Subject: Tracked firefighting robot with water cannon, 50 a year

Hello,

We equip works fire brigades and adapt each machine to one customer's site. Our next sites are recycling halls, where stacks burn for hours and roofs come down. We need a radio-controlled tracked robot that carries a water cannon in, so that nobody has to stand there. We expect to take 50 a year.

A fire engine feeds it through two trailing 80 mm hoses with G3 screwed couplings, at up to 12 bar at the robot. It must deliver 80 L/s and throw 70 m, with a setting for wide fog. It should aim 80° to each side, and from 30° below level to 80° above. We would like full flow at every aim. Whatever the aim, it must not turn over.

It has to pass a 1.0 m doorway and stay within 1,500 mm length without hoses, 1,400 mm height (flexible aerials aside) and 400 kg. It should drive at 5 km/h, climb a 30° ramp, pull 2,500 N for short spells when dragging charged hoses, and run 2.5 hours on a charge. It needs 100 mm clearance under the belly, and must cross water 300 mm deep.

The operator must see the way ahead, along the jet and all round, the last from a camera that rises to 1.5 m. We add up to 2 kg of gas detectors up there.

Expect radiant heat, smoke and spray from all sides (IP65). The robot is stored in unheated sheds, so no water may stay in it. We set up each site's radio and controls ourselves, and want to reach fuses and control electronics without taking the top off. Anyone beside the machine must be able to stop it.

We understand you have the usual machining, sheet metal, welding and painting, with outside suppliers for castings, forgings, plastics, rubber, gears, electronics and standard parts.

Regards,
Project engineering

---

## The jet wants to turn the robot over

For the throw I want about 39 m/s at the nozzle. At that speed, 80 kg/s of water pushes back with 3.1 kN; I design for 3.2 kN. The nozzle axis lies 882 mm above the floor and the tracks touch the ground over 816 mm. With 350 kg over the middle, a level jet tips the robot at 3,434 × 408 / 882 = 1,590 N, half the full recoil.

For a full level jet, ballast would need 3,200 × 882 / 408 / 9.81 = 705 kg, against a limit of 400. Props would have to reach 0.41 m beyond the tracks, behind and on both sides. They would also have to be folded before the robot could retreat.

So I limit the flow by aim and keep the recoil near 0.6 of the tipping load: 39 L/s at the lowest aim, 44 L/s level, 60 L/s at 30° and 80 L/s from 42° up, where the recoil presses the robot down. The fire engine's pump sets the pressure. So far, the on-board DN80 butterfly valve is only open or shut. It rests shut, and closes when the load nears tipping or a signal is lost. Two separate channels can trip it: the inlet pressure sensor, or the nozzle gauge with the inclinometer.

At 42° the horizontal push is 2,380 N, or 91 N m at each sprocket. The motor brakes hold 8 × 15 = 120 N m. A 30° ramp alone takes 66 N m, so full flow belongs on near-level ground. Together they would roll the robot back, so on a slope the valve must open only as far as the brakes can hold at 12 bar.

## Recoil through both axes

A simple monitor with its nozzle 150 mm beside the pan axis would load that axis with 480 N m. I lead the water round a loop of elbows, so the jet's line crosses both the pan and the tilt axis. The drives then turn only friction and the nozzle's weight, for which they have 75 N m. Whether that is enough at 12 bar has to be tested.

Both axes use one swivel design: a 304 spigot in two 32916 tapered roller bearings, inside a milled 6061 housing. Water at 12 bar on the 80 mm seal pushes with 6 kN. In a surge at the lowest aim, the full recoil passes 215 mm from the middle of the pan bearings. Its 690 N m over bearing centres 46 mm apart, plus half its direct push, puts about 16 kN on a row. Even if the contact angles halve that spread, this is far below the 128 kN static rating. A single-start worm with a 3.9° lead angle holds the aim without a brake. The 70-tooth wheel turns at 8.6° a second, and a hand knob works without power.

## Waterway and nozzle

The trunk is 101.6 × 3 mm tube in 304, stressed to 1.2 × 50.8 / 3 = 20 MPa. Its two G3 inlets splay by 30° each, which gives the hose nuts room and leaves the stop button below them open to a hand.

The monitor's bore is 70 mm, so water runs through it at 21 m/s. A wider bore would lose less pressure, but needs larger swivels. The nozzle's ring gap of 2,100 mm² sets the jet's speed. A sleeve sliding 30 mm changes jet to fog.

For frost, a hand cock empties the trunk at its lowest line, with the spray valve open to let air in. An automatic valve in the pipe stand empties riser and monitor. The spray valve also feeds a 20 L/min sprinkler that cools the deck.

## Tracks, wheels and springs

Seven wheels a side, 114 mm across at 136 mm pitch, spread the load on a bought flame-retardant belt. Seven sprung arms a side would need fourteen dampers. I carry six wheels in pairs on bogies and the front one on its own arm, which needs eight.

The rear dampers take the recoil, so their springs have 400 N/mm against 63 elsewhere. A rear one carries 4,480 N at full travel. On a shaft fixed only in the hull, 100 mm away, that would put 448 N m into a 6 mm plate. An outer frame plate therefore holds the other end of the pivot, damper, idler-slide and roller shafts.

Arms turn on bronze bushes. Swing arms are laser-cut S355 with welded hubs; front arms and bogies are milled 6061.

## Fitting the drives between the hull sides

Half the hull is 240 mm wide. The 94 mm from its outer face to the reducer and a 228 mm motor already exceed that, so each motor lies lengthwise on a right-angle 15:1 reducer.

The sprocket gets 67 N m rated and 168 N m peak. With the belt's cords 76 mm from the axis, both tracks pull 1,750 N continuously and 4,400 N at peak. At 200 rpm, eight teeth of 60 mm pitch give 1.6 m/s. The peak torque puts 55 MPa of shear into the 25 mm end of the 42CrMo4 shaft, before allowing for the keyseat.

## Seeing over things

A fixed pole with its eye at 1.5 m would break the height limit. A folding arm would sweep the space the nozzle needs. I use two telescoping square aluminium tubes and a self-locking Tr20 × 4 screw with 500 mm stroke. The outer tube reaches down into the hull. Standing on the deck, it would lose 266 mm of stroke and the eye would stop at 1.43 m.

The drive lifts 500 N; head, tube, bracket and detectors weigh under 100 N. The detectors hang on a bent 3 mm plate of 304, screwed under the mast's cap on the left. Behind the cap the aerial passes 13 mm away, and in front the monitor swings. A detector up to 70 mm deep stays 50° below the camera's eye, while the picture, tilted down by 25°, ends at 48°. A camera on the deck looks ahead, and one beside the nozzle looks along the jet.

## Hull, electrics and cables

The hull is welded S235, with 6 mm sides and a 4 mm floor. Aluminium would be lighter, but weight low down helps against the recoil. The 48 V, 70 Ah battery lies on the floor. The electronics sit on a tray at 350 mm, behind a bow hatch with a 290 × 82 mm opening.

The stop button on the rear panel drops a safety relay, which stops the drives, closes the brakes and shuts the water valve. Contactor, fuses and converters sit on the tray's right, control board and radios on its left. The monitor's harness hangs in a loop long enough for a quarter turn each way. The mast's lead coils inside the inner tube.

## Making fifty a year

Laser, press brake, lathe and mill make nearly everything, which asks for flat blanks, plain bends and round parts. The track guards are pressed from 2.5 mm 5052 sheet, so they have 5° draft and an 8 mm rim radius. The nozzle's EPDM bumper is moulded. Bearings, dampers, gearmotors, weld elbows, cameras and radios are bought.

## Building and servicing it

The hull is welded and coated first. Gearmotors go in from above and shaft housings from outside. Arms, idlers and frame plates follow, then the belts, worked on with the idlers strapped 35 mm back. Battery and tray go in before the deck, which arrives with mast, riser and hood. Valve and inlet pipe are fitted with the hood pushed forward; the monitor and then the hose inlets come last.

The valve comes out the same way. The battery comes out only with the deck off, which means 30 screws, and the tray lifted out. Pivots are greased with the guards off. Bogie pins have no seals and need grease after wet work.

## Check against the brief

Four changes are not in the model below yet: the valve that holds part open, the radio at the hatch, the stop button on the bow and a low hose anchor at the stern. All of them must be made before its release.

- **80 L/s at 12 bar, 70 m throw, fog:** to be tested. The nozzle needs over 7 bar, which leaves under 5 for losses.
- **Full flow at every aim:** missed. It is available only from 42° up; level gives 44 L/s and the lowest aim 39 L/s. Question to the buyer: are these flows enough, or may the robot weigh far more than 400 kg?
- **Never turning over:** missed in two cases. A surge to 12 bar within half a second onto the open valve can still overturn the robot at low aim, or at 42° on a steep slope. Below 42°, and higher up on a slope, the valve must open only so far that even 12 bar cannot tip the robot. That needs an actuator that holds it part open; the openings have to be worked out and tested, and may cost throw. Full hose pull nearly tips the robot on the level and can tip it uphill, so the low anchor must take it. All else is to be tested, once the control software is written.
- **Aim:** met, 90° each way against 80°, and −38° to +90° against −30° to +80°.
- **Size:** met, 1,300 of 1,500 mm long, 894 of 1,000 mm wide and 1,258 of 1,400 mm high with the nozzle straight up. The longest whip aerial reaches 1,448 mm.
- **Mass:** met by estimate, about 350 of 400 kg; to be weighed.
- **Speed:** met, 1.6 m/s against 1.4.
- **30° ramp:** to be tested. It needs slightly more than rated torque once rolling drag is added, and the centre of gravity, still to be worked out, must stay below 700 mm.
- **2,500 N pull:** not shown. The drives give it for short spells, but the hoses pull 543 mm up: 2,500 × 0.543 = 1,358 N m, against 3,434 × 0.408 = 1,401 N m holding the bow down. A low hose anchor at the stern must take the pull. Grip is to be tested, since it needs a friction of 0.73, or 0.64 with ballast up to 400 kg.
- **2.5 hours:** to be tested. 3,360 Wh / 1,300 W = 2.6 h, on an assumed mean power and with almost nothing left for cold or ageing. Unless tests show a lower power, the battery must grow.
- **Belly clearance:** met, 141 mm under the drain plug and over 110 with the springs closed, against 100.
- **300 mm water, IP65, heat:** to be tested. The lowest cover opening is at 350 mm, but the drive shafts' seals lie at 240 mm. The buyer still has to name the radiant heat and how long it lasts.
- **Camera at 1.5 m:** met, 1.70 m.
- **Views:** met in clear air, though the transmitter sends only one at a time. Thick smoke blinds all three cameras. Question to the buyer: must a thermal one be added?
- **2 kg of detectors:** met. The lift carries the weight, and the bracket under the mast cap holds them clear of the monitor, the aerial close behind the mast and the camera's view.
- **Draining:** provided for, but the trunk relies on someone opening the cock; to be tested in frost. Unless the buyer agrees to that, the trunk needs an automatic valve too.
- **Access:** partly missed. The hatch opens on the fuses and the control board, but the radio lies over 300 mm behind the hatch and the safety relay and servo drivers further back, so changing them takes the deck off. The radio must move up to the hatch, which means laying out the tray afresh. Question to the buyer: may the relay and the servo drivers stay under the deck?
- **Stop button:** partly missed. There is one, at the rear, and someone at the bow must walk round to it. A second one must go on the bow, shielded from rubble and the fire's heat, and wired so that either stops everything. One that fails in the heat would stop the robot in the fire, so its place and shield have to be worked out and tried hot, and must leave it in plain sight.

design.py (build123d, millimetres) builds the pieces and their assembly, and ends with product, the parts list, where each made piece names the folder of its shop programs. Part 1 of 5:

FILE: design.py
"""Tracked firefighting robot with an 80 L/s water monitor and a lifting camera mast. +y is forward."""
import functools
from collections import defaultdict
from contextlib import contextmanager
from math import acos, asin, atan, atan2, cos, degrees, dist, hypot, pi, radians, sin, tan

from build123d import *


# ---- Hull and deck (side outlines are (y, z))
HULL_X, SIDE_T, SKIN_T = 240, 6, 4
INNER_X = HULL_X - SIDE_T
FLOOR_Z, HULL_TOP, STERN_Y, BOW_Y = 150, 452, -650, 535
SLOPE_FOOT, SLOPE_HEAD = (STERN_Y, 355), (-580, HULL_TOP)
STERN_R, FLOOR_SEAM_Y, CHIN_Y, CHIN_Z = 56, -540, 445, 290
RIM_T, RIM_W, DECK_T = 8, 30, 6
EDGE_BREAK = 0.5  # on the edges that hands meet, where a plate is too large to tumble
GASKET_SHEET, GASKET_T = 2.5, 2  # as cut, and as squeezed by its screws
DECK_UNDER = HULL_TOP + RIM_T + GASKET_T
DECK_Z = DECK_UNDER + DECK_T
DECK_X, DECK_REAR, DECK_FRONT = 250, -588, 545
DECK_SCREW_X, DECK_SCREW_Y, DECK_PITCH = 222, -563, 108
DECK_SCREWS = [(s * DECK_SCREW_X, DECK_SCREW_Y + k * DECK_PITCH) for s in (-1, 1) for k in range(11)]
DECK_SCREWS += [(x, DECK_SCREW_Y + k * DECK_PITCH) for k in (0, 10) for x in (-145, -50, 50, 145)]
FORK_SCREWS = [(x, y) for x, y in DECK_SCREWS if y == DECK_SCREW_Y and abs(x) < 100]  # under the inlet fork; hexagon heads, for a spanner
HOOD_X, HOOD_TOP_X, HOOD_KNEE, HOOD_TOP, HOOD_T = 194, 71, 504, 601, 2  # inside faces
HOOD_REAR, HOOD_BROW, HOOD_FRONT = -250, 112, 243
HOOD_SLOT, HOOD_COVER_X, HOOD_SCREW_X, HOOD_BAR = 94, 68, 61, (30, 16)
COVER_SCREWS = [(s * HOOD_SCREW_X, y) for s in (-1, 1) for y in (-135, -35)]
HOOD_REAR_SCREWS = [(s * HOOD_SCREW_X, HOOD_REAR + HOOD_T + HOOD_BAR[0] / 2) for s in (-1, 1)]
HOOD_FRONT_SCREWS = [(s * 130, DECK_Z + HOOD_BAR[0] / 2) for s in (-1, 1)]
PANEL_W, PANEL_H, PANEL_T, STOP_COLLAR_T = 220, 100, 3, 1.5
PANEL_SCREWS = [(x, y) for x in range(-100, 101, 40) for y in (-42, 42)] + [(x, y) for x in (-100, 100) for y in (-14, 14)]
PANEL_PARTS = {"Stop button": (28, -12, 22), "Key switch": (70, 12, 22), "Charging socket": (-28, -15, 22),
               "Ready lamp": (-36, 18, 16), "Start button": (-72, 16, 16), "Service socket": (-72, -16, 16)}
TOW_BLOCK, TOW_EYE_Z = (70, 50, 20), 340
TOW_EYE_X = INNER_X - TOW_BLOCK[0] / 2
HATCH_W, HATCH_H, HATCH_Z, COVER_LAP = 326, 118, 391, 18  # in the bow
HATCH_SCREWS = [(x, y) for x in (-154, -77, 0, 77, 154) for y in (-50, 50)] + [(-154, 0), (154, 0)]
LAMP_X, LAMP_Y, DECK_CAMERA_Y, DECK_CAMERA_H = 180, 450, 492, 52
ANTENNA_X, ANTENNA_Y = 170, -430
HARNESS_GLAND, PAN_GLAND, CAMERA_GLAND, THROTTLE_GLAND = (-60, 190), (75, 10), (45, 400), (110, -225)
VENT_AT, VENT_THREAD = (-115, 40), (40, 1.5)  # under the hood
DRAIN_AT = (80, -565)

# ---- Running gear
TRACK_X, TRACK_W, TRACK_LINKS, CARCASS_T, TREAD_H = 340, 150, 47, 14, 12
WHEEL_R, WHEEL_PITCH, FIRST_WHEEL_Y = 57, 136, 328
WHEEL_Z = WHEEL_R + CARCASS_T + TREAD_H
WHEEL_YS = [FIRST_WHEEL_Y - k * WHEEL_PITCH for k in range(7)]
SPROCKET, IDLER, END_R = (-545, 240), (538, 294), 70
SPROCKET_TEETH, SPROCKET_T, TOOTH_H, CORD_DEPTH = 8, 20, 17, 6.4  # it takes 33 mm of slack to lift the belt over the teeth
HUB_W, HUB_R, RING_OUT, WHEEL_FACE = 40, 24, 22, 54
SEAT_6002, SEAT_6008, SEAT_32916 = 31.98, 68.01, 109.99  # 32 N7, 68 H7 and 110 K7
BUSH_SEAT, BUSH_L, BUSH_FLANGE_D, BUSH_FLANGE_T, ARM_EYE, ARM_EYE_R, PIN_HEAD = 24, 16, 30, 2, 33, 23, 9
ROLLER_R, ROLLER_YS, ROLLER_IN = 26, (223, -56, -390), 39
PIVOT_Z, FRONT_PIVOT_Z, ARM_T, BOGIE_RISE = 180, 170, 15, 45
ARM_END, ARM_LUG, ARM_LEAN = (-WHEEL_PITCH, WHEEL_Z + BOGIE_RISE - PIVOT_Z), (-105, -24), 24
FRONT_END, FRONT_LUG, FRONT_LEAN = (-108, WHEEL_Z - FRONT_PIVOT_Z), (-114, -13), 23
FOOT_DROP, FOOT_TOE, SLOT_DROP = 16, 42, 20  # the arm's foot stops the bogie before its wheels reach their neighbours
SLOT_W, BOGIE_BUSH_SEAT = 24, 20  # the bush fills the bogie's slot, and keeps the bogie upright in a skid turn
DAMPER_L, SPRING_SEAT, SPRING_L = 125, 24, 80  # at ride height
STROKES = {"Damper": (6, 17), "Rear damper": (3, 8)}  # out and in from there
PLATE_X, PLATE_T = 405, 6
PILOT_D, PILOT_L, SHAFT_FLATS, ROLLER_FLATS = 16, 5, (22, -86, -72), (13, -7, 7)  # flats: across, from and to
SLIDE_RISE, JACK_DROP, JACK_W, BLOCK_L, BLOCK_TOE = 18, 26, 25, 262, 26  # from the idler's axis
IDLER_RECOIL, IDLER_TAKE_UP, IDLER_RELEASE, TENSION_L, TENSION_STUD_L = 3, 20, 35, 52, 150  # the stud can follow the idler for 23.5
SLIDE_SHAFTS, JACK_BAR = [(y, IDLER[1] + SLIDE_RISE) for y in (419, 316)], (393, IDLER[1] - JACK_DROP)
GUARD_POST_L, GUARD_DEPTH, GUARD_T, GUARD_RIM_R, GUARD_LEAN, GUARD_DRAFT = 30, 20, 2.5, 8, 7, 5
GUARD_X = PLATE_X + PLATE_T + GUARD_POST_L + GUARD_T - GUARD_DEPTH
GUARD_OUTLINE = [(612, 343, 62), (-668, 299, 72), (-478, 78, 34), (-160, 149, 300), (185, 163, 300), (458, 121, 34), (585, 215, 110)]
GUARD_CREASE = ((-533, 152), (516, 192))
GUARD_POSTS = [(528, 258), (425, 205), (130, 205), (-110, 275), (-430, 215), (-535, 268)]
DRIVE_PCD, DRIVE_FLANGE_R, DRIVE_FLANGE_T, LANTERN_L = 100, 60, 12, 88
DRIVE_BEARINGS, SEAL_Z, COUPLING_Z, COUPLING_L = (-2, 43), 60, -90, 86  # from the hull's outer face
DRIVE_SHIM, DRIVE_END_PLAY = 0.5, 0.2  # the shim is picked from 0.2 to 0.8 to suit the hull's plate
LANTERN_NOSE = DRIVE_BEARINGS[0] - DRIVE_END_PLAY - DRIVE_SHIM
SPROCKET_SEAT = TRACK_X - HULL_X - SPROCKET_T / 2
REDUCER_IN, REDUCER_NECK, MOTOR_PCD = -93, 75, 115

# ---- Battery and electrics
BATTERY, BATTERY_Y, PAD_FOAM, PAD_T, BAR_H, STRAP_X, STRAP_T = (350, 420, 170), 140, 7, 5, 15, 100, 3
BAR_Y = BATTERY[1] / 2 + 17
TRAY_Z, TRAY_T, TRAY_W, TRAY_L, TRAY_Y, TRAY_NOSE = 350, 4, 410, 560, 75, 425
TRAY_SCREW_X, TRAY_SCREW_YS = 195, (-240, 0, 240)
MODULES = {"Servo driver": ((140, 100, 45), [(-95, -215), (95, -215)]), "Contactor": ((60, 50, 62), [(130, -90)]),
           "Fuse holder": ((70, 36, 32), [(78, 400)]), "24 V converter": ((100, 80, 39), [(115, 85)]),
           "12 V converter": ((74, 74, 32), [(115, 195)]), "Data radio": ((90, 56, 24), [(-120, 110)]),
           "Video transmitter": ((110, 70, 30), [(-110, 215)]), "Safety relay": ((100, 46, 30), [(-110, -20)]),
           "Inclinometer": ((40, 40, 20), [(0, 0)]), "Fuse block": ((90, 40, 30), [(68, 335)])}
BOARD, BOARD_AT, BOARD_LIFT = (140, 100, 1.6), (-70, 370), 10
BOARD_PLUGS = {"pan": (-47, 41), "lift": (-19, 41), "monitor": (36, 41), "radio": (-62, 12), "lamps": (62, -8),
               "panel": (-49, -41), "CAN": (-31, -41), "coil": (-16, -41), "stop": (18, -41), "supply": (48, -41),
               "camera": (62, 20), "throttle": (-62, -6), "level": (-62, -22), "brakes": (2, -33), "relay": (2, -23)}
BOARD_HOLES = [(x, y) for x in (-65, 0, 65) for y in (-45, 45)]

# ---- Waterway
PIPE_Z, TRUNK_D, TRUNK_WALL, FORK_Y, SPLAY, BRANCH_L, SOCKET_L = 543, 101.6, 3, -472, 30, 110, 25
RISER_D, RISER_BORE, RISER_BEND = 88.9, 78, 76.2  # 3 inch short-radius weld elbow, ASME B16.9
TUBE_D, BORE, BEND_R = 76.1, 70.1, 63.5  # 2 1/2 inch short-radius weld elbows
G3, G_HALF, G_QUARTER, G_EIGHTH = (87.88, 2.309), (20.96, 1.814), (13.16, 1.337), (9.73, 0.907)  # ISO 228 pipe threads
PAN_Y, FLANGE_Z, FLANGE_R, FLANGE_T, FLANGE_PCD = 40, 665, 78, 14, 132
STAND_T, STAND_SCREW_X, BEAM, BEAM_T = 20, 95, (290, 30), 12
STAND_Y = PAN_Y - RISER_BEND - STAND_T / 2
THROTTLE_L, THROTTLE_D, TIE_PCD = 64, 112, 122  # DN80 wafer valve, face to face as EN 558 series 16; under the hood
THROTTLE_DIP, THROTTLE_PAD, THROTTLE_GROOVE, THROTTLE_DRIVE = 15, 72, 2.4, (120, 60, 70)
VALVE_FLANGE_T, TAPER_L = 20, 102  # 3 1/2 x 3 inch concentric weld fitting, ASME B16.9
THROTTLE_Y = STAND_Y - STAND_T / 2 - THROTTLE_L / 2
VALVE_FLANGE_Y = THROTTLE_Y - THROTTLE_L / 2 - VALVE_FLANGE_T / 2
TRUNK_L = VALVE_FLANGE_Y - VALVE_FLANGE_T / 2 - TAPER_L - FORK_Y
DRAIN_BORE, COCK_X, COCK_Y, COCK_DROP, COCK_L, BOSS_T, STAND_NOTCH = 8, 40, -376, 61, 30, 20, (40, 24)
STRAP_Y, SADDLE_SCREW_X, VALVE_Y, VALVE_X = -425, 35, -345, 105
PIPE_STRAP_T, PIPE_STRAP_W, PIPE_TOP = 6, 36, PIPE_Z + TRUNK_D / 2

# ---- Monitor; a swivel's sizes run along its axis from the housing's foot
BASE_T, HOUSING_R, HOUSING_H, HOUSING_PCD = 12, 67, 78, 122
SWIVEL_BEARINGS, SWIVEL_SEAT_R, SWIVEL_BORE_R, SWIVEL_RING_W = (4, 50), 40, 55, 20  # 32916
WET_SEAL_Z, LIP_R, BASE_SCREW_Z = -16, 43.5, -5.5
LIP_LEAD, LIP_LEAD_ANGLE, LIP_EDGE_R = 1.7, 20, 0.3  # lead-in for the dust seal, ISO 3601-2
RELIEF_R, RELIEF_DEPTH = 51, 4  # room for the rollers' cages
SWIVEL_SHIM = 1  # picked from 0.5 to 1.2 once the stack is measured, for 0.02 to 0.05 of end play
BASE_PILOT_R, BASE_PILOT_Z, WEEP_Z, WEEP_TURN, GREASE_SEAL_Z = 45, -21, -8.5, 195, -6
MODULE, WHEEL_TEETH, WHEEL_FACE_W, WORM_D, WORM_LEAD, WORM_L = 1.5, 70, 14, 22, 4.72, 36
HELIX = degrees(asin(MODULE / WORM_D))
WHEEL_PITCH_R = MODULE * WHEEL_TEETH / 2 / cos(radians(HELIX))
WORM_Y, WORM_Z, WORM_BOX_L, WORM_BOX_W = -63.6, 37, 120, 56
WORM_END_ROOM = 0.2  # between the worm's shoulders and its bearings, so that cap and neck clamp only the flanges
NECK_L, NECK_T, NECK_PCD, CAP_T, SET_SCREW_DROP, KNOB_Z = 54, 6, 46, 10, 17, 84
PAN_SPIGOT_H, TILT_SPIGOT_H, TILT_FLANGE_H, RISER_FLANGE_H, COLLAR_R, COLLAR_FLAT, COLLAR_SCREW_Z = 108, 92, 26, 22, 54, 50, 92
LOOP_SPAN, LOOP_RISE, ELEVATION, GAUGE_TURN, GAUGE_S = 140, 13, 40, 126, 76
PAN_RANGE, TILT_RANGE = (-90, 90), (-38 - ELEVATION, 90 - ELEVATION)
STOP_ANGLES, STOP_RIM_R, STOP_RIM_Z, STOP_GROOVE = (-170, -10), 64, (HOUSING_H + 1, HOUSING_H + 7), 12
PAN_Z = FLANGE_Z + GASKET_T + BASE_T
LOOP_Z = PAN_Z + PAN_SPIGOT_H + BEND_R
TILT_Y, TILT_Z = PAN_Y + LOOP_SPAN * cos(radians(LOOP_RISE)), LOOP_Z + LOOP_SPAN * sin(radians(LOOP_RISE))
TILT_X = BEND_R + TILT_SPIGOT_H
LOOP_X = TILT_X + BASE_T + GASKET_T + TILT_FLANGE_H
BOX, BOX_AT, BOX_FOOT, BRACKET_T = (130, 140, 32), (-17, 157), 4, 4
BOX_SCREWS, LID_SCREWS = [(x, y) for x in (-30, 30) for y in (-45, 45)], [(-59, 0), (59, 0), (0, -64), (0, 64)]
BOX_GLANDS = {"camera": (12, (-50, -52, 0), (0, 0, -1)), "harness": (16, (65, -35, 16), (1, 0, 0)),
              "pattern": (12, (-50, 70, 16), (0, 1, 0)), "gauge": (12, (-25, 70, 16), (0, 1, 0)), "tilt": (12, (15, 70, 16), (0, 1, 0))}
BOX_PLUGS = [(x, -BOX[1] / 2, 20) for x in (-50, -20, 14)]

# ---- Nozzle; sizes run along the jet from the tilt axis
BODY_S, SPIDER_S, SPIDER_T, YOKE_S, YOKE_T, SLEEVE_S, MOUTH_S = 88, 111, 18, 124, 15, 212, 322
BUMPER_S, TIP_S, SLEEVE_STROKE = 238, 346, 30
NIPPLE_SEAL_S, NOZZLE_SEAL_S, THROAT_R, STEM_R, BAFFLE_S, BAFFLE_L = 93, 285, 29, 8, 315, 25
BODY_R, BARREL_R, SLEEVE_R, CAMERA_R, NOZZLE_CAMERA_X = 46, 40, 48, 31, 125
ACTUATOR, ACTUATOR_AT, ACTUATOR_SCREWS = (44, 54, 100), (-42, 56, 111), (-56, -46)
ROD_R, ROD_TURN, ROD_PIN_S = 76, 114, 226

# ---- Mast
MAST_X, MAST_Y, MAST_STROKE = -156, -345, 500
COLUMN_W, LIFT_W, SHROUD_W, MAST_WALL, SHROUD_WALL = 70, 60, 80, 3, 4.5
SHROUD_Z, GUIDE_Z, GUIDE_L, GUIDE_T, CAP_Z, CAP_H, MOUNT_H, MOUNT_PCD = 558, 917, 24, 6, 1015, 23, 12, 128
FOOT_Z, FOOT_T, FOOT_H, PISTON_H, PLUG_H, LEAD_IN = 202, 8, 30, 24, 60, 1
COLUMN_TOP = GUIDE_Z - GUIDE_L - GASKET_T
PISTON_Z = FOOT_Z + FOOT_H + 15  # at full stroke 120 of the lift tube stay in the column, and piston and guide span 176
NUT_FLANGE_T, NUT_L, SCREW_SQUARE = 8, 30, 10
MAST_SCREWS, MAST_LEAD, NUT_PCD = [(x, y) for x in (-28, 28) for y in (-50, 50)], (20.5, 20.5), 39
CONDUIT_D, CONDUIT_L = 8, 680
HEAD_R, HEAD_SEAM, HEAD_EYE = 58, 62, 149
DETECTOR_X, DETECTOR_DROP, DETECTOR_W, DETECTOR_T = 76, 110, 90, 3  # the bracket's outer face lies left of the mast's axis
DETECTOR_SCREWS = [(-50, -18), (-50, 18)]

X, Y, Z = Vector(1, 0, 0), Vector(0, 1, 0), Vector(0, 0, 1)
PITCH = {3: 0.5, 4: 0.7, 5: 0.8, 6: 1, 8: 1.25, 10: 1.5, 12: 1.75, 16: 2}
CLEAR = {3: 3.4, 4: 4.5, 5: 5.5, 6: 6.6, 8: 9, 10: 11, 12: 13.5, 16: 16.5}
STEEL, S355, C45, INOX, INOX_420 = "mild steel S235", "structural steel S355", "steel C45", "stainless steel 304", "stainless steel 420"
ALU, ALU_SHEET, ALU_TUBE = "aluminium 6061-T6", "aluminium 5052-H32", "aluminium 6063-T6"
BRONZE, ACETAL, EPDM = "phosphor bronze", "acetal (POM)", "rubber EPDM"
BLACK, ORANGE, RED, ANODISED = "#1b1b1d paint", "#ee7420 paint", "#e4501a paint", "#202023 anodised"
ZINC, BRIGHT, RUBBER = "zinc steel", "stainless steel", "black rubber"
ADD, CUT = Mode.ADD, Mode.SUBTRACT


# ================================================================ Features
PIECES, MAKERS, FEATURES, _features = {}, {}, {}, []


def piece(name, **entry):
    """Lists a piece, and keeps the holes, threads and turned profile that its function draws."""
    def listed(make):
        @functools.cache
        @functools.wraps(make)
        def build():
            _features.clear()
            part = make()
            part.label, FEATURES[name] = name, list(_features)
            return part
        PIECES[name], MAKERS[name] = entry, build
        return build
    return listed


def made(name, material, finish):
    return piece(name, folder=name.lower().replace(" ", "_"), material=material, finish=finish)


def bought(name, sold_as, finish, grams, **more):
    return piece(name, bought=sold_as, finish=finish, grams=grams, **more)


def polar(r, angle):
    return r * cos(radians(angle)), r * sin(radians(angle))


def circle_of(pcd, count, start=0):
    return [polar(pcd / 2, start + k * 360 / count) for k in range(count)]


def shifted(a, b, times=1):
    return a[0] + times * b[0], a[1] + times * b[1]


def outline(*corners):
    """A face through corners (x, y) or (x, y, radius)."""
    points, ends, edges = [Vector(*c[:2]) for c in corners], [], []
    for k, (p, corner) in enumerate(zip(points, corners)):
        a, b = (points[k - 1] - p).normalized(), (points[(k + 1) % len(points)] - p).normalized()
        if len(corner) > 2:
            r, half = corner[2], acos(a.dot(b)) / 2
            ends.append((p + a * (r / tan(half)), p + b * (r / tan(half))))
            edges.append(Edge.make_three_point_arc(ends[-1][0], p + (a + b).normalized() * (r / sin(half) - r), ends[-1][1]))
        else:
            ends.append((p, p))
    edges += [Edge.make_line(ends[k - 1][1], end[0]) for k, end in enumerate(ends) if (ends[k - 1][1] - end[0]).length > 1e-6]
    face = Face(Wire(edges))
    return face if face.normal_at().Z > 0 else -face


def oblong(w, h, r=0, at=(0, 0)):
    return outline(*[(at[0] + a * w / 2, at[1] + b * h / 2, *([r] if r else [])) for a, b in ((-1, -1), (1, -1), (1, 1), (-1, 1))])


def disc(d, at=(0, 0)):
    return Face(Wire.make_circle(d / 2, Plane((*at, 0))))


def hexagon(across_flats):
    return outline(*circle_of(across_flats / cos(pi / 6), 6))


def tangents(circles):
    """The outward direction of each straight of a band round circles (x, y, r), which are listed anticlockwise."""
    return [degrees(atan2(b[1] - a[1], b[0] - a[0]) - acos((a[2] - b[2]) / dist(a[:2], b[:2]))) for a, b in zip(circles, circles[1:] + circles[:1])]


def band(*circles, grow=0):
    """The face inside a taut band round circles."""
    ways, edges = tangents(circles), []
    on = lambda c, angle: shifted(c, polar(c[2] + grow, angle))
    for k, c in enumerate(circles):
        middle = ways[k - 1] + (ways[k] - ways[k - 1]) % 360 / 2
        edges += [Edge.make_three_point_arc(on(c, ways[k - 1]), on(c, middle), on(c, ways[k])),
                  Edge.make_line(on(c, ways[k]), on(circles[(k + 1) % len(circles)], ways[k]))]
    return Face(Wire(edges))


def folded(t, *corners):
    """The section of a bent sheet. Corners (x, y, inside radius) lie on its right-hand face."""
    points, right, left = [Vector(*c[:2]) for c in corners], [], []
    normals = [Z.cross((b - a).normalized()) for a, b in zip(points, points[1:])]
    for p, corner, a, b in zip(points, corners, normals[:1] + normals, normals + normals[-1:]):
        q, turns_left = p + (a + b) * (t / (1 + a.dot(b))), a.cross(b).Z > 0
        right.append((p.X, p.Y, *[r + t * turns_left for r in corner[2:]]))
        left.append((q.X, q.Y, *[r + t * (not turns_left) for r in corner[2:]]))
    return outline(*right, *left[::-1])


def pad(sketch, start, end, plane=Plane.XY, mode=ADD):
    """Extrudes one sketch or several between two heights over a plane."""
    faces = sketch if isinstance(sketch, list) else [sketch]
    extrude([plane.offset(start) * f for f in faces], amount=end - start, dir=plane.z_dir, mode=mode)


def pocket(sketch, start, end, plane=Plane.XY):
    pad(sketch, start, end, plane, CUT)


def turned(*corners, plane=Plane.XY, mode=ADD):
    """Revolves a profile of corners (r, z) or (r, z, chamfer) about the plane's normal."""
    profile = []
    for k, c in enumerate(corners):
        beside = (corners[k - 1], corners[(k + 1) % len(corners)])
        profile += [shifted(c, shifted(n, c, -1), c[2] / dist(n[:2], c[:2])) for n in beside] if len(c) > 2 else [c]
    revolve(plane.location * (Plane.XZ * outline(*profile)), Axis(plane.origin, plane.z_dir), mode=mode)
    _features.append(dict(kind="profile", points=profile))


def holes(d, spots, start, end, plane=Plane.XY, fit=False, blind=False):
    """Holes that enter at the height start. fit: reamed or bored to IT7."""
    pocket([disc(d, at) for at in spots], min(start, end), max(start, end), plane)
    for at in spots:
        _features.append(dict(kind="fit" if fit else "hole", d=d, blind=blind, a=plane.from_local_coords((*at, start)), b=plane.from_local_coords((*at, end))))


def thread(size, start, end, male, at=(0, 0), plane=Plane.XY, kind="thread", **more):
    d, pitch = size if isinstance(size, tuple) else (size, PITCH[size])
    _features.append(dict(kind=kind, male=male, d=d, pitch=pitch, a=plane.from_local_coords((*at, start)), b=plane.from_local_coords((*at, end)), **more))


def tapped(size, spots, start, end, plane=Plane.XY, blind=False):
    """Tapped holes. A blind one is drilled three pitches deeper."""
    d, pitch = size if isinstance(size, tuple) else (size, PITCH[size])
    pocket([disc(d, at) for at in spots], min(start, end), max(start, end), plane)
    if blind:
        floor = end + 3 * pitch * (1 if end > start else -1)
        pocket([disc(d - pitch, at) for at in spots], min(end, floor), max(end, floor), plane)
    for at in spots:
        thread(size, start, end, False, at, plane, "tap", blind=blind)


def keyseat(w, length, z, floor):
    """A seat for a DIN 6885 A key, on the +x side of a shaft."""
    pocket(oblong(w, length, w / 2, (0, z)), floor, floor + 10, Plane.YZ)
    _features.append(dict(kind="keyseat", w=w, length=length, z=z, floor=floor))


def spanner_flats(across_flats, start, end):
    pocket([oblong(6, 30, at=(s * (across_flats / 2 + 3), 0)) for s in (-1, 1)], start, end)


def keyway(w, to, start, end):
    pocket(oblong(to, w, at=(to / 2, 0)), start, end)
    _features.append(dict(kind="keyway", w=w, to=to, start=start, end=end))


def facing(at, z, x=None):
    """A place with its z axis along z."""
    return Location(Plane(at, x_dir=x, z_dir=z))


# ---- Places that follow from the sizes
TRACK_WHEELS = ((*SPROCKET, END_R), (WHEEL_YS[-1], WHEEL_Z, WHEEL_R), (WHEEL_YS[0], WHEEL_Z, WHEEL_R), (*IDLER, END_R))
TOP_RUN = radians(tangents(TRACK_WHEELS)[-1])
ROLLERS = [(y, SPROCKET[1] + (END_R - ROLLER_R - (y - SPROCKET[0]) * cos(TOP_RUN)) / sin(TOP_RUN)) for y in ROLLER_YS]
PIVOTS = [(WHEEL_YS[0] - FRONT_END[0], FRONT_PIVOT_Z)] + [(y - WHEEL_PITCH / 2 - ARM_END[0], PIVOT_Z) for y in WHEEL_YS[1::2]]
LUGS = [shifted(p, ARM_LUG if k else FRONT_LUG) for k, p in enumerate(PIVOTS)]
ANCHORS = [shifted(p, polar(DAMPER_L, 90 + (ARM_LEAN if k else FRONT_LEAN))) for k, p in enumerate(LUGS)]
CROSS_SHAFTS = ANCHORS + SLIDE_SHAFTS
SLOPE = Plane((Vector(0, *SLOPE_FOOT) + Vector(0, *SLOPE_HEAD)) / 2, x_dir=X, z_dir=X.cross(Vector(0, *shifted(SLOPE_HEAD, SLOPE_FOOT, -1))))
NOSE = Plane((0, HOOD_BROW, HOOD_TOP), x_dir=X, z_dir=(0, HOOD_TOP - HOOD_KNEE, HOOD_FRONT - HOOD_BROW))
HATCH = Plane((0, BOW_Y, HATCH_Z), x_dir=X, z_dir=Y)
FLANK = Plane((HOOD_TOP_X, 0, HOOD_TOP), x_dir=(HOOD_X - HOOD_TOP_X, 0, HOOD_KNEE - HOOD_TOP), z_dir=(HOOD_TOP - HOOD_KNEE, 0, HOOD_X - HOOD_TOP_X))
NOSE_GLAND, FLANK_GLAND = (HARNESS_GLAND[0], 125), (45, PAN_GLAND[1])


# ================================================================ Hull and deck
def opening_under(w, h):
    return oblong(w - 2 * COVER_LAP, h - 2 * COVER_LAP, 6)


def frame_holes(t, shaft_hole):
    """The holes that a hull side and its frame plate share."""
    holes(shaft_hole, PIVOTS + CROSS_SHAFTS, t, 0)
    holes(CLEAR[10], [JACK_BAR], t, 0)
    holes(CLEAR[6], ROLLERS, t, 0)


def hull_outline():
    return outline(SLOPE_HEAD, (*SLOPE_FOOT, 9), (STERN_Y, FLOOR_Z, STERN_R + SKIN_T), (CHIN_Y, FLOOR_Z, 9), (BOW_Y, CHIN_Z, 9), (BOW_Y, HULL_TOP))


@made("Hull side", STEEL, BLACK)
def make_hull_side():
    with BuildPart() as p:
        pad(hull_outline(), 0, SIDE_T)
        chamfer(p.edges().filter_by(Plane.XY), EDGE_BREAK)
        frame_holes(SIDE_T, PILOT_D + 0.1)
        holes(80.4, [SPROCKET], SIDE_T, 0)
        holes(10.5, [shifted(SPROCKET, at) for at in circle_of(DRIVE_PCD, 4, 45)], SIDE_T, 0)
    return p.part


@made("Hull floor", STEEL, BLACK)
def make_hull_floor():
    with BuildPart() as p:
        pad(folded(SKIN_T, (FLOOR_SEAM_Y, FLOOR_Z), (CHIN_Y, FLOOR_Z, 5), (BOW_Y, CHIN_Z, 5), (BOW_Y, HULL_TOP)), -INNER_X, INNER_X, Plane.YZ)
        holes(CLEAR[12], [(s * TOW_EYE_X, TOW_EYE_Z) for s in (-1, 1)], -BOW_Y, SKIN_T - BOW_Y, Plane.XZ)
        pocket(opening_under(HATCH_W, HATCH_H), -SKIN_T, 0, HATCH)
        tapped(4, HATCH_SCREWS, 0, -SKIN_T, HATCH)
    return p.part


@made("Hull stern", STEEL, BLACK)
def make_hull_stern():
    with BuildPart() as p:
        pad(folded(SKIN_T, SLOPE_HEAD, (*SLOPE_FOOT, 5), (STERN_Y, FLOOR_Z, STERN_R), (FLOOR_SEAM_Y, FLOOR_Z)), -INNER_X, INNER_X, Plane.YZ)
        pocket(opening_under(PANEL_W, PANEL_H), -SKIN_T, 0, SLOPE)
        tapped(4, PANEL_SCREWS, 0, -SKIN_T, SLOPE)
        tapped((12, 1.5), [DRAIN_AT], FLOOR_Z, FLOOR_Z + SKIN_T)
    return p.part


def rim_frame(t):
    length, middle = BOW_Y - SLOPE_HEAD[0], (0, (BOW_Y + SLOPE_HEAD[0]) / 2)
    pad(oblong(2 * HULL_X, length, 2, middle), 0, t)
    pocket(oblong(2 * (HULL_X - RIM_W), length - 2 * RIM_W, 10, middle), 0, t)


@made("Hull rim", STEEL, BLACK)
def make_hull_rim():
    with BuildPart() as p:
        rim_frame(RIM_T)
        tapped(6, DECK_SCREWS, RIM_T, 0)
    return p.part


@made("Deck gasket", EPDM, RUBBER)
def make_deck_gasket():
    with BuildPart() as p:
        rim_frame(GASKET_SHEET)
        holes(7, DECK_SCREWS, GASKET_SHEET, 0)
    return p.part


def beam_holes(y):
    return [(s * STAND_SCREW_X, y) for s in (-1, 1)], [(s * SADDLE_SCREW_X, y) for s in (-1, 1)]


def deck_outline():
    return oblong(2 * DECK_X, DECK_FRONT - DECK_REAR, 6, (0, (DECK_FRONT + DECK_REAR) / 2))


@made("Deck", STEEL, ORANGE)
def make_deck():
    with BuildPart() as p:
        pad(deck_outline(), 0, DECK_T)
        chamfer(p.edges().filter_by(Plane.XY), EDGE_BREAK)
        pocket(oblong(COLUMN_W + 1.2, COLUMN_W + 1.2, 7, (MAST_X, MAST_Y)), 0, DECK_T)
        holes(CLEAR[6], DECK_SCREWS + [shifted((MAST_X, MAST_Y), at) for at in MAST_SCREWS], DECK_T, 0)
        holes(VENT_THREAD[0] + 0.5, [VENT_AT], DECK_T, 0)
        holes(CLEAR[8], [at for y in (STAND_Y, STRAP_Y) for pair in beam_holes(y) for at in pair], DECK_T, 0)
        holes(10.5, [(s * LAMP_X, LAMP_Y) for s in (-1, 1)], DECK_T, 0)
        holes(CLEAR[16], [(s * ANTENNA_X, ANTENNA_Y) for s in (-1, 1)], DECK_T, 0)
        tapped(5, [(s * 16, DECK_CAMERA_Y) for s in (-1, 1)], DECK_T, 0)
        tapped((16, 1.5), [HARNESS_GLAND], DECK_T, 0)
        tapped((12, 1.5), [PAN_GLAND, CAMERA_GLAND, THROTTLE_GLAND], DECK_T, 0)
    return p.part


@made("Deck beam", STEEL, ZINC)
def make_deck_beam():
    """Spreads hose pull and recoil under the deck"""
    with BuildPart() as p:
        pad(oblong(*BEAM), -BEAM_T, 0)
        holes(CLEAR[8], sum(beam_holes(0), []), 0, -BEAM_T)
    return p.part


@made("Strap beam", STEEL, ZINC)
def make_strap_beam():
    """Lies under the saddle. The strap's bolts go into it from above, so the inlet pipe comes off with the deck shut"""
    strap, saddle = beam_holes(0)
    with BuildPart() as p:
        pad(oblong(*BEAM), -BEAM_T, 0)
        holes(CLEAR[8], saddle, 0, -BEAM_T)
        tapped(8, strap, 0, -BEAM_T)
    return p.part


@made("Hood", STEEL, ORANGE)
def make_hood():
    """Slides on from the front, its slot passing the riser under the welded flange. Once the nose is welded in, the seams are dressed and the free edges brushed to 0.3."""
    run, fall = HOOD_X - HOOD_TOP_X, HOOD_TOP - HOOD_KNEE
    knee = hypot(run, fall) - 2
    with BuildPart() as p:
        pad(folded(HOOD_T, (-HOOD_X, DECK_Z), (-HOOD_X, HOOD_KNEE, 2), (-HOOD_TOP_X, HOOD_TOP, 2), (HOOD_TOP_X, HOOD_TOP, 2),
                   (HOOD_X, HOOD_KNEE, 2), (HOOD_X, DECK_Z)), -HOOD_FRONT, -HOOD_REAR, Plane.XZ)
        for s in (-1, 1):  # mitres against the nose
            flank = Plane((s * HOOD_TOP_X, 0, HOOD_TOP), x_dir=(s * run, 0, -fall), z_dir=(fall, 0, s * run))
            pocket(outline((-70, HOOD_BROW), (2, HOOD_BROW), (knee, HOOD_FRONT - 1.5), (knee, HOOD_FRONT + 9), (-70, HOOD_FRONT + 9)), -60, 60, flank)
        pocket([disc(HOOD_SLOT, (0, PAN_Y)), oblong(HOOD_SLOT, PAN_Y - HOOD_REAR, at=(0, (PAN_Y + HOOD_REAR) / 2))], HOOD_TOP, HOOD_TOP + HOOD_T)
        tapped(4, COVER_SCREWS, HOOD_TOP + HOOD_T, HOOD_TOP)
        holes(CLEAR[5], HOOD_REAR_SCREWS, HOOD_TOP + HOOD_T, HOOD_TOP)
        holes(16.2, [FLANK_GLAND], HOOD_T, 0, FLANK)
    return p.part


@made("Hood cover", STEEL, ORANGE)
def make_hood_cover():
    with BuildPart() as p:  # shuts the hood's slot
        pad(oblong(2 * HOOD_COVER_X, PAN_Y - HOOD_REAR, 3, (0, (PAN_Y + HOOD_REAR) / 2)), 0, HOOD_T)
        pocket(disc(HOOD_SLOT, (0, PAN_Y - 4)), 0, HOOD_T)
        holes(CLEAR[4], COVER_SCREWS, HOOD_T, 0)
        holes(CLEAR[5], HOOD_REAR_SCREWS, HOOD_T, 0)
    return p.part


@made("Hood nose", STEEL, ORANGE)
def make_hood_nose():
    knee, half = hypot(HOOD_FRONT - HOOD_BROW, HOOD_TOP - HOOD_KNEE) - 2, HOOD_X - 1.8
    with BuildPart() as p:
        pad(folded(HOOD_T, (HOOD_BROW, HOOD_TOP), (HOOD_FRONT, HOOD_KNEE, 2), (HOOD_FRONT, DECK_Z)), -half, half, Plane.YZ)
        pocket([outline((s * (HOOD_TOP_X - 1), -1), (s * half, knee), (s * (HOOD_X + 5), knee), (s * (HOOD_X + 5), -1)) for s in (-1, 1)], -1, 3, NOSE)
        holes(16.2, [NOSE_GLAND], HOOD_T, 0, NOSE)
        holes(CLEAR[5], HOOD_FRONT_SCREWS, -HOOD_FRONT - HOOD_T, -HOOD_FRONT, Plane.XZ)
    return p.part


@made("Hood back", STEEL, ORANGE)
def make_hood_back():
    edge, gap = HOOD_SCREW_X - HOOD_BAR[1] / 2, 0.6
    with BuildPart() as p:
        pad(outline((edge, DECK_Z), (HOOD_X - gap, DECK_Z), (HOOD_X - gap, HOOD_KNEE - gap, 3), (HOOD_TOP_X - gap, HOOD_TOP - gap, 3), (edge, HOOD_TOP - gap)),
            -HOOD_T / 2, HOOD_T / 2, Plane.XZ)
    return p.part


@made("Hood bar", STEEL, ORANGE)
def make_hood_bar():
    with BuildPart() as p:
        pad(oblong(*HOOD_BAR), -HOOD_BAR[1], 0)
        tapped(5, [(0, 0)], 0, -HOOD_BAR[1])
    return p.part


@made("Switch panel", ALU_SHEET, BLACK)
def make_switch_panel():
    with BuildPart() as p:
        pad(oblong(PANEL_W, PANEL_H, 5), 0, PANEL_T)
        holes(CLEAR[4], PANEL_SCREWS, PANEL_T, 0)
        for x, y, d in PANEL_PARTS.values():  # IEC 60947-5-1 cut-outs
            holes(d + 0.3, [(x, y)], PANEL_T, 0)
    return p.part


def cover_gasket(w, h, screws):
    pad(oblong(w, h, 5), 0, GASKET_SHEET)
    pocket(opening_under(w, h), 0, GASKET_SHEET)
    holes(CLEAR[4], screws, GASKET_SHEET, 0)


@made("Panel gasket", EPDM, RUBBER)
def make_panel_gasket():
    with BuildPart() as p:
        cover_gasket(PANEL_W, PANEL_H, PANEL_SCREWS)
    return p.part


def hatch_outline():
    return oblong(HATCH_W, HATCH_H, 5)


@made("Hatch", ALU_SHEET, BLACK)
def make_hatch():
    """Opens on the control board, the fuses and the battery's plug"""
    with BuildPart() as p:
        pad(hatch_outline(), 0, PANEL_T)
        chamfer(p.edges().filter_by(Plane.XY), EDGE_BREAK)
        holes(CLEAR[4], HATCH_SCREWS, PANEL_T, 0)
    return p.part


@made("Hatch gasket", EPDM, RUBBER)
def make_hatch_gasket():
    with BuildPart() as p:
        cover_gasket(HATCH_W, HATCH_H, HATCH_SCREWS)
    return p.part


@made("Towing block", STEEL, BLACK)
def make_towing_block():
    with BuildPart() as p:  # leads the eye's pull into the hull's side
        pad(oblong(*TOW_BLOCK[:2]), 0, TOW_BLOCK[2])
        tapped(12, [(0, 0)], 0, TOW_BLOCK[2])
    return p.part


@made("Camera bracket", INOX, BRIGHT)
def make_camera_bracket():
    half, top = CAMERA_R + 2, DECK_CAMERA_H + 12
    with BuildPart() as p:
        pad(folded(2, (-half, top), (-half, 0, 2), (half, 0, 2), (half, top)), -16, 16, Plane.XZ)
        holes(CLEAR[5], [(-16, 0), (16, 0)], 2, 0)
        holes(CLEAR[5], [(0, DECK_CAMERA_H)], half, -half, Plane.YZ)
    return p.part


@made("Tray rail", STEEL, BLACK)
def make_tray_rail():
    with BuildPart() as p:  # angle 50 x 50 x 5
        pad(outline((0, 0), (50, 0), (50, 5), (5, 5), (5, 50), (0, 50)), -TRAY_L / 2, TRAY_L / 2)
        tapped(5, [(INNER_X - TRAY_SCREW_X, z) for z in TRAY_SCREW_YS], 0, -5, Plane.XZ)
    return p.part


@made("Battery bar", STEEL, BLACK)
def make_battery_bar():
    with BuildPart() as p:
        pad(oblong(2 * STRAP_X + 60, 30), 0, BAR_H)
        tapped(6, [(-STRAP_X, 0), (STRAP_X, 0)], BAR_H, 0)
    return p.part


@made("Battery pad", "foam", RUBBER)
def make_battery_pad():
    with BuildPart() as p:  # the straps squeeze it by 2 mm
        pad(oblong(BATTERY[0], 40, 5), 0, PAD_FOAM)
    return p.part


@made("Battery strap", STEEL, ZINC)
def make_battery_strap():
    half, top, end = BATTERY[1] / 2 + 1, PAD_T + BATTERY[2] - BAR_H, BAR_Y + 12
    with BuildPart() as p:
        pad(folded(STRAP_T, (-end, 0), (-half, 0, 3), (-half, top, 3), (half, top, 3), (half, 0, 3), (end, 0)), -15, 15, Plane.YZ)
        holes(7, [(0, -BAR_Y), (0, BAR_Y)], STRAP_T, 0)
    return p.part


def module_screws(size, at=(0, 0)):
    return [shifted(at, (s * (size[0] / 2 + 6), 0)) for s in (-1, 1)]


@made("Tray", ALU_SHEET, "aluminium")
def make_tray():
    """Carries the electrics over wading height and leads their heat to the hull"""
    with BuildPart() as p:
        pad([oblong(TRAY_W, TRAY_L, 8), outline((-148, 0), (130, 0), (130, TRAY_NOSE, 8), (-148, TRAY_NOSE, 8))], 0, TRAY_T)
        holes(CLEAR[5], [(s * TRAY_SCREW_X, y) for s in (-1, 1) for y in TRAY_SCREW_YS], TRAY_T, 0)
        tapped(4, [hole for size, spots in MODULES.values() for at in spots for hole in module_screws(size, at)], TRAY_T, 0)
        tapped(3, [shifted(BOARD_AT, at) for at in BOARD_HOLES], TRAY_T, 0)
    return p.part


@made("Control board", "FR4", "green plastic")
def make_control_board():
    with BuildPart() as p:
        pad(oblong(*BOARD[:2]), 0, BOARD[2])
        holes(3.2, BOARD_HOLES, BOARD[2], 0)
    return p.part


# ================================================================ Running gear; z runs across the track from its middle
FRAME_IN, FRAME_OUT, HUB_PLAY, HUB_END = HULL_X - TRACK_X, PLATE_X - TRACK_X, HUB_W / 2 + 0.2, HUB_W / 2 - BUSH_FLANGE_T
PLATE_WINDOWS = [(200, 56, 20, (-300, 234)), (200, 48, 20, (-40, 226)), (85, 70, 20, (195, 235)),
                 (86, 92, 6, (JACK_BAR[0] - JACK_W / 2 - 43, 244))]  # lets a spanner at the tension stud's head and its lock nut
PLATE_OUTLINE = [(-470, 195, 15), (-300, 163, 40), (385, 163, 20), (410, 152, 20), (460, 152, 20), (460, 185, 20), (570, 272, 14), (448, 272, 15),
                 (445, 330, 18), (300, 330, 18), (260, 305, 20), (-575, 281, 14)]  # a tongue at each end carries the guard


def frame_outline():
    ears = [band((y, z, 13), (y - 14, z - 32, 16), (y + 14, z - 32, 16)) for y, z in ROLLERS]  # between them the belt has 25 mm and more to sag
    return (outline(*PLATE_OUTLINE) + ears).face()


@made("Frame plate", STEEL, BLACK)
def make_frame_plate():
    with BuildPart() as p:
        pad(frame_outline(), 0, PLATE_T)
        chamfer(p.edges().filter_by(Plane.XY), EDGE_BREAK)
        pocket([oblong(*window) for window in PLATE_WINDOWS], 0, PLATE_T)
        frame_holes(PLATE_T, CLEAR[10])
        tapped(6, GUARD_POSTS, PLATE_T, 0)
    return p.part


def frame_shaft(journal):
    """Its pilot stands in the hull's side, and a screw in each end holds it."""
    start, pilot = FRAME_IN - PILOT_L, PILOT_D / 2 - 0.05
    turned((0, start), (pilot, start, 0.6), (pilot, FRAME_IN), (12.5, FRAME_IN, 0.3), (12.5, -HUB_PLAY, 0.3), (journal / 2, -HUB_PLAY), (journal / 2, FRAME_OUT, 1), (0, FRAME_OUT))
    spanner_flats(*SHAFT_FLATS)
    tapped(10, [(0, 0)], start, start + 23, blind=True)
    tapped(10, [(0, 0)], FRAME_OUT, FRAME_OUT - 23, blind=True)


@made("Cross shaft", C45, ZINC)
def make_cross_shaft():
    with BuildPart() as p:  # carries a damper's eye or the idler's block
        frame_shaft(19.94)
    return p.part


@made("Pivot shaft", INOX_420, BRIGHT)
def make_pivot_shaft():
    with BuildPart() as p:  # 0.08 of play in the bushes; grease enters between them and drives grit out at both ends
        frame_shaft(19.92)
        holes(6, [(0, 0)], FRAME_OUT, -2, blind=True)
        holes(3, [(0, 0)], 10, 2, Plane.YZ)
    return p.part


@made("Spacer sleeve", ALU, ANODISED)
def make_spacer_sleeve():
    with BuildPart() as p:
        turned((10.1, HUB_PLAY, 0.5), (12.5, HUB_PLAY, 0.3), (12.5, FRAME_OUT, 0.3), (10.1, FRAME_OUT, 0.5))
    return p.part


@made("Pivot bush", BRONZE, "bronze")
def make_pivot_bush():
    """One in each end of an arm's hub, pressed 0.04 tight up to its flange, which takes the side thrust; the pair is then reamed in line"""
    seat, end = BUSH_SEAT / 2 + 0.02, HUB_W / 2
    with BuildPart() as p:
        turned((10, end - BUSH_L, 0.5), (seat, end - BUSH_L, 0.5), (seat, HUB_END), (BUSH_FLANGE_D / 2, HUB_END), (BUSH_FLANGE_D / 2, end, 0.3), (10, end, 0.5))
    return p.part


@made("Bogie bush", BRONZE, "bronze")
def make_bogie_bush():
    seat, half = BOGIE_BUSH_SEAT / 2 + 0.02, SLOT_W / 2 - 0.25
    with BuildPart() as p:  # pressed 0.04 tight until it stands out equally on both sides of the arm, then reamed
        turned((6, -half, 0.4), (seat, -half, 0.4), (seat, half, 0.4), (6, half, 0.4))
    return p.part


@made("Bogie pin", INOX_420, BRIGHT)
def make_bogie_pin():
    end, r = 0.1 - HUB_W, 11.92 / 2
    with BuildPart() as p:  # 0.08 of play; the nut stops on the shoulder before the fork pinches the bush
        turned((0, -57), (5, -57, 1), (5, end - 3), (3.8, end - 3), (3.8, end), (r, end, 0.4), (r, 0), (9, 0), (9, PIN_HEAD, 0.5), (0, PIN_HEAD))
        thread(10, -57, end - 3, True)
        pocket([oblong(4, 20, at=(s * 9, 0)) for s in (-1, 1)], 2, PIN_HEAD)  # spanner flats
        tapped((8, 1), [(0, 0)], PIN_HEAD, 1.5, blind=True)  # grease nipple
        holes(3, [(0, 0)], PIN_HEAD, -HUB_W / 2 - 2, blind=True)
        holes(2.5, [(0, -HUB_W / 2)], 6, 0.5, Plane.YZ)
    return p.part


@made("Swing arm", S355, BLACK)
def make_swing_arm():
    foot = [(-FOOT_TOE, -FOOT_DROP), (FOOT_TOE, -FOOT_DROP), (FOOT_TOE + 12, 8), (-2, 13), (-FOOT_TOE, -4)]
    with BuildPart() as p:
        pad([band((0, 0, ARM_EYE_R), (*ARM_END, 15.5)), band((*ARM_LUG, 12), (-115, -44, 13), (-75, -28, 14)), outline(*[shifted(ARM_END, at) for at in foot])], -ARM_T / 2, ARM_T / 2)
        holes(ARM_EYE, [(0, 0)], ARM_T / 2, -ARM_T / 2)
        holes(BOGIE_BUSH_SEAT, [ARM_END], ARM_T / 2, -ARM_T / 2, fit=True)
        holes(8.1, [ARM_LUG], ARM_T / 2, -ARM_T / 2, fit=True)
    return p.part


@made("Arm hub", S355, BLACK)
def make_arm_hub():
    """Stands in the arm up to its shoulder and is welded round on both sides; a skid turn's 78 N m put 25 MPa into the seams"""
    seat, shoulder = ARM_EYE / 2 - 0.1, ARM_EYE / 2 + 1
    with BuildPart() as p:
        turned((BUSH_SEAT / 2, -HUB_END, 0.5), (seat, -HUB_END, 0.5), (seat, ARM_T / 2), (shoulder, ARM_T / 2), (shoulder, HUB_END, 0.5), (BUSH_SEAT / 2, HUB_END, 0.5))
    return p.part


def seats(d, spots, half=HUB_W / 2):
    """Bores through a hub, with a lead-in at each end."""
    holes(d, spots, HUB_W / 2, -HUB_W / 2, fit=True)
    for at in spots:
        for s in (-1, 1):
            turned((0, s * half), (d / 2 + 0.5, s * half), (d / 2 - 0.5, s * (half - 1)), (0, s * (half - 1)), plane=Plane((*at, 0)), mode=CUT)


FRONT_ARM, LUG_RELIEF = ((0, 0, 21), (*FRONT_LUG, 12), (*FRONT_END, HUB_R)), 68
BOGIE_HUBS = [(s * WHEEL_PITCH / 2, -BOGIE_RISE) for s in (1, -1)]

BOGIE_ROCK = round(degrees(asin(SLOT_DROP / hypot(FOOT_TOE, FOOT_DROP)) - atan2(FOOT_DROP, FOOT_TOE)), 2)  # until the slot's floor meets the arm's foot
BOGIE = ((0, 0, 16), *[(*at, HUB_R) for at in BOGIE_HUBS[::-1]])
IDLER_BLOCK = ((-BLOCK_L, SLIDE_RISE - 20, 8), (-BLOCK_TOE, SLIDE_RISE - 20, 8.5), (-BLOCK_TOE, -JACK_DROP - 19, 3), (HUB_R, -JACK_DROP - 19, HUB_R),
               (HUB_R, SLIDE_RISE + 20, HUB_R), (-BLOCK_L, SLIDE_RISE + 20, 8))
BLOCK_SLOTS = [(IDLER_TAKE_UP + IDLER_RELEASE + 20, 20.2, 10.1, (y - IDLER[0] + (IDLER_RELEASE - IDLER_TAKE_UP) / 2, SLIDE_RISE)) for y, _ in SLIDE_SHAFTS]


@made("Front arm", ALU, ANODISED)
def make_front_arm():
    with BuildPart() as p:
        pad(band(*FRONT_ARM), -HUB_W / 2, HUB_W / 2)
        pocket(disc(LUG_RELIEF, FRONT_LUG), ARM_T / 2, HUB_W / 2)
        pocket(disc(LUG_RELIEF, FRONT_LUG), -HUB_W / 2, -ARM_T / 2)
        seats(BUSH_SEAT, [(0, 0)], HUB_END)
        for s in (-1, 1):  # the bushes' flanges lie flush
            pocket(disc(BUSH_FLANGE_D + 1), *sorted((s * HUB_END, s * HUB_W / 2)))
        seats(SEAT_6002, [FRONT_END])
        holes(8.1, [FRONT_LUG], ARM_T / 2, -ARM_T / 2, fit=True)
    return p.part


@made("Bogie", ALU, ANODISED)
def make_bogie():
    with BuildPart() as p:
        pad(band(*BOGIE), -HUB_W / 2, HUB_W / 2)
        pocket(oblong(200, 2 * SLOT_DROP), -SLOT_W / 2, SLOT_W / 2)
        seats(SEAT_6002, BOGIE_HUBS)
        seats(12, [(0, 0)])
    return p.part


@made("Idler block", ALU, ANODISED)
def make_idler_block():
    """Slides on two cross shafts: forward it takes up 35 mm of belt, and with the stud backed off it frees 60 for fitting"""
    with BuildPart() as p:
        pad(outline(*IDLER_BLOCK), -HUB_W / 2, HUB_W / 2)
        pocket([oblong(*slot) for slot in BLOCK_SLOTS], -HUB_W / 2, HUB_W / 2)
        seats(SEAT_6002, [(0, 0)])
        tapped(10, [(-JACK_DROP, 0)], -BLOCK_TOE, 19 - BLOCK_TOE, Plane.YZ, blind=True)
    return p.part


@made("Jack bar", STEEL, ZINC)
def make_jack_bar():
    with BuildPart() as p:
        pad(oblong(JACK_W, 30), FRAME_IN, FRAME_OUT)
        tapped(16, [(0, 0)], JACK_W / 2, -JACK_W / 2, Plane.YZ)
        tapped(10, [(0, 0)], FRAME_IN, FRAME_IN + 23, blind=True)
        tapped(10, [(0, 0)], FRAME_OUT, FRAME_OUT - 23, blind=True)
    return p.part


@made("Axle", C45, ZINC)
def make_axle():
    end = WHEEL_FACE + 16
    half = [(7.505, RING_OUT - 0.5, 0.5), (6, RING_OUT - 0.5), (6, end, 1.2), (0, end)]
    with BuildPart() as p:  # bearing seat 15 k5; its steps stay clear of the discs
        turned(*half, *[(r, -z, *c) for r, z, *c in half[::-1]])
        for s in (-1, 1):
            thread(12, s * end, s * (WHEEL_FACE - 4), True)
    return p.part


@made("Bearing spacer", STEEL, "blackened steel")
def make_bearing_spacer():
    """Carries the nuts' pull from one inner ring to the other, and leaves the hub 0.06 of end play"""
    half = RING_OUT - 9 + 0.03
    with BuildPart() as p:
        turned((7.6, -half, 0.3), (10, -half, 0.2), (10, half, 0.2), (7.6, half, 0.3))
    return p.part


def wheel_disc(r, hole):
    turned((6.05, RING_OUT, 0.5), (10, RING_OUT), (10, 24), (15, 29), (15, 40), (r, 40, 1.5), (r, 62, 1.5), (r - 8, 62), (r - 10, WHEEL_FACE), (6.05, WHEEL_FACE))
    holes(hole, circle_of(r + 6, 5, 18), WHEEL_FACE, 40)


@made("Road wheel", ALU, ANODISED)
def make_road_wheel():
    with BuildPart() as p:
        wheel_disc(WHEEL_R, 22)
    return p.part


@made("Idler wheel", ALU, ANODISED)
def make_idler_wheel():
    with BuildPart() as p:
        wheel_disc(END_R, 25)
    return p.part


@made("Roller shaft", C45, ZINC)
def make_roller_shaft():
    with BuildPart() as p:
        turned((0, FRAME_IN), (5.95, FRAME_IN, 0.5), (5.95, -ROLLER_IN), (7.5, -ROLLER_IN), (7.5, ROLLER_IN), (5.95, ROLLER_IN), (5.95, FRAME_OUT, 0.5), (0, FRAME_OUT))
        spanner_flats(*ROLLER_FLATS)
        tapped(6, [(0, 0)], FRAME_IN, FRAME_IN + 13, blind=True)
        tapped(6, [(0, 0)], FRAME_OUT, FRAME_OUT - 13, blind=True)
    return p.part


def roller(end):
    start = ROLLER_IN + 0.3
    turned((6.1, start, 0.6), (ROLLER_R, start, 1), (ROLLER_R, start + 23, 1), (11, start + 23), (11, end - 0.3, 0.5), (6.1, end - 0.3, 0.6))


@made("Outer roller", ACETAL, "black plastic")
def make_outer_roller():
    with BuildPart() as p:
        roller(FRAME_OUT)
    return p.part


@made("Inner roller", ACETAL, "black plastic")
def make_inner_roller():
    with BuildPart() as p:
        roller(-FRAME_IN)
    return p.part


def guard_form(inset=0, skirt=0):
    """The guard as a solid, less inset all over: drafted rim, rounded edge, and ears that lean in below the crease."""
    along = Vector(*shifted(GUARD_CREASE[1], GUARD_CREASE[0], -1)).normalized()
    ears = Plane((*GUARD_CREASE[0], GUARD_DEPTH), x_dir=along, z_dir=Z.rotate(Axis((0, 0, 0), along), GUARD_LEAN))
    points = [Vector(*c[:2]) for c in GUARD_OUTLINE]
    inward = [Z.cross((b - a).normalized()) for a, b in zip(points, points[1:] + points[:1])]
    by, corners = inset - skirt * tan(radians(GUARD_DRAFT)), []
    for k, (at, c) in enumerate(zip(points, GUARD_OUTLINE)):
        a, b = inward[k - 1], inward[k]
        q = at + (a + b) * (by / (1 + a.dot(b)))
        corners.append((q.X, q.Y, c[2] - by if a.cross(b).Z > 0 else c[2] + by))
    with BuildPart() as p:
        extrude(Pos(0, 0, -skirt) * outline(*corners), amount=GUARD_DEPTH - inset + skirt, taper=GUARD_DRAFT)
        split(bisect_by=ears.offset(-inset), keep=Keep.BOTTOM)
        top = lambda: [e for f in p.faces() if f.normal_at().Z > 0.9 for e in f.edges()]
        fillet([e for e in dict.fromkeys(top()) if top().count(e) == 2], 40 - inset)
        fillet([e for e in dict.fromkeys(top()) if top().count(e) == 1], GUARD_RIM_R - inset)
    return p.part


@made("Right guard", ALU_SHEET, "white paint")
def make_right_guard():
    with BuildPart() as p:
        add(guard_form())
        add(guard_form(GUARD_T, 1), mode=CUT)
        holes(7, GUARD_POSTS, GUARD_DEPTH, GUARD_DEPTH - GUARD_T)
    return p.part


@made("Left guard", ALU_SHEET, "white paint")
def make_left_guard():
    with BuildPart() as p:
        add(guard_form().mirror(Plane.YZ))
        add(guard_form(GUARD_T, 1).mirror(Plane.YZ), mode=CUT)
        holes(7, [(-y, z) for y, z in GUARD_POSTS], GUARD_DEPTH, GUARD_DEPTH - GUARD_T)
    return p.part


# ---- Track drive; z runs outward from the hull's face
COUPLING_KEY_Z, COUPLING_KEY_L, COUPLING_SCREW_IN, SPROCKET_HEX = -24.5, 40, 9, 32  # the keys bear 56 MPa at rated torque, 140 at peak
COUPLING_SCREWS = (20, COUPLING_KEY_Z - COUPLING_SCREW_IN - COUPLING_Z)


@made("Drive housing", STEEL, BLACK)
def make_drive_housing():
    shoulder = DRIVE_BEARINGS[1] + 15
    with BuildPart() as p:  # seal seat 55 H8
        turned((SEAT_6008 / 2, -SIDE_T, 0.6), (40, -SIDE_T, 1), (40, 0), (DRIVE_FLANGE_R, 0, 0.5), (DRIVE_FLANGE_R, DRIVE_FLANGE_T, 1), (40, DRIVE_FLANGE_T), (40, 72, 2),
               (21, 72), (21, SEAL_Z + 8), (27.5, SEAL_Z + 8), (27.5, SEAL_Z, 0.6), (30, SEAL_Z), (30, shoulder), (SEAT_6008 / 2, shoulder))
        holes(10.5, circle_of(DRIVE_PCD, 4, 45), 0, DRIVE_FLANGE_T)
    return p.part


@made("Lantern", STEEL, BLACK)
def make_lantern():
    face, back = -SIDE_T, -SIDE_T - LANTERN_L
    with BuildPart() as p:
        turned((30, back, 0.6), (DRIVE_FLANGE_R, back, 1), (DRIVE_FLANGE_R, back + 10), (40, back + 10), (40, face - DRIVE_FLANGE_T), (DRIVE_FLANGE_R, face - DRIVE_FLANGE_T),
               (DRIVE_FLANGE_R, face, 1), (33.95, face), (33.95, LANTERN_NOSE, 0.6), (30, LANTERN_NOSE))
        tapped(10, circle_of(DRIVE_PCD, 4, 45), face, face - DRIVE_FLANGE_T)
        holes(CLEAR[6], circle_of(DRIVE_PCD, 4, 45), back, back + 10)
        holes(20, [(0, COUPLING_KEY_Z - COUPLING_SCREW_IN)], 40, 28, Plane.YZ)  # shows the keyway, and lets a key at its set screw
    return p.part


@made("Drive shaft", "alloy steel 42CrMo4", ZINC)
def make_drive_shaft():
    collar, end, seat = (DRIVE_BEARINGS[0] + 15, DRIVE_BEARINGS[1]), SPROCKET_SEAT + SPROCKET_T - 0.5, COUPLING_Z + COUPLING_L + 1
    with BuildPart() as p:  # bearing seats 40 k5
        turned((0, -46), (12.485, -46, 0.6), (12.485, seat), (20.005, seat, 1), (20.005, collar[0]), (23, collar[0]), (23, collar[1]), (20.005, collar[1]),
               (20.005, SPROCKET_SEAT, 0.5), (18, SPROCKET_SEAT), (18, end, 1), (0, end))
        pocket(Face(disc(44).outer_wire(), [hexagon(SPROCKET_HEX - 0.1).outer_wire()]), SPROCKET_SEAT, end)
        tapped(12, [(0, 0)], end, end - 24, blind=True)
        keyseat(8, COUPLING_KEY_L, COUPLING_KEY_Z, 8.5)
    return p.part
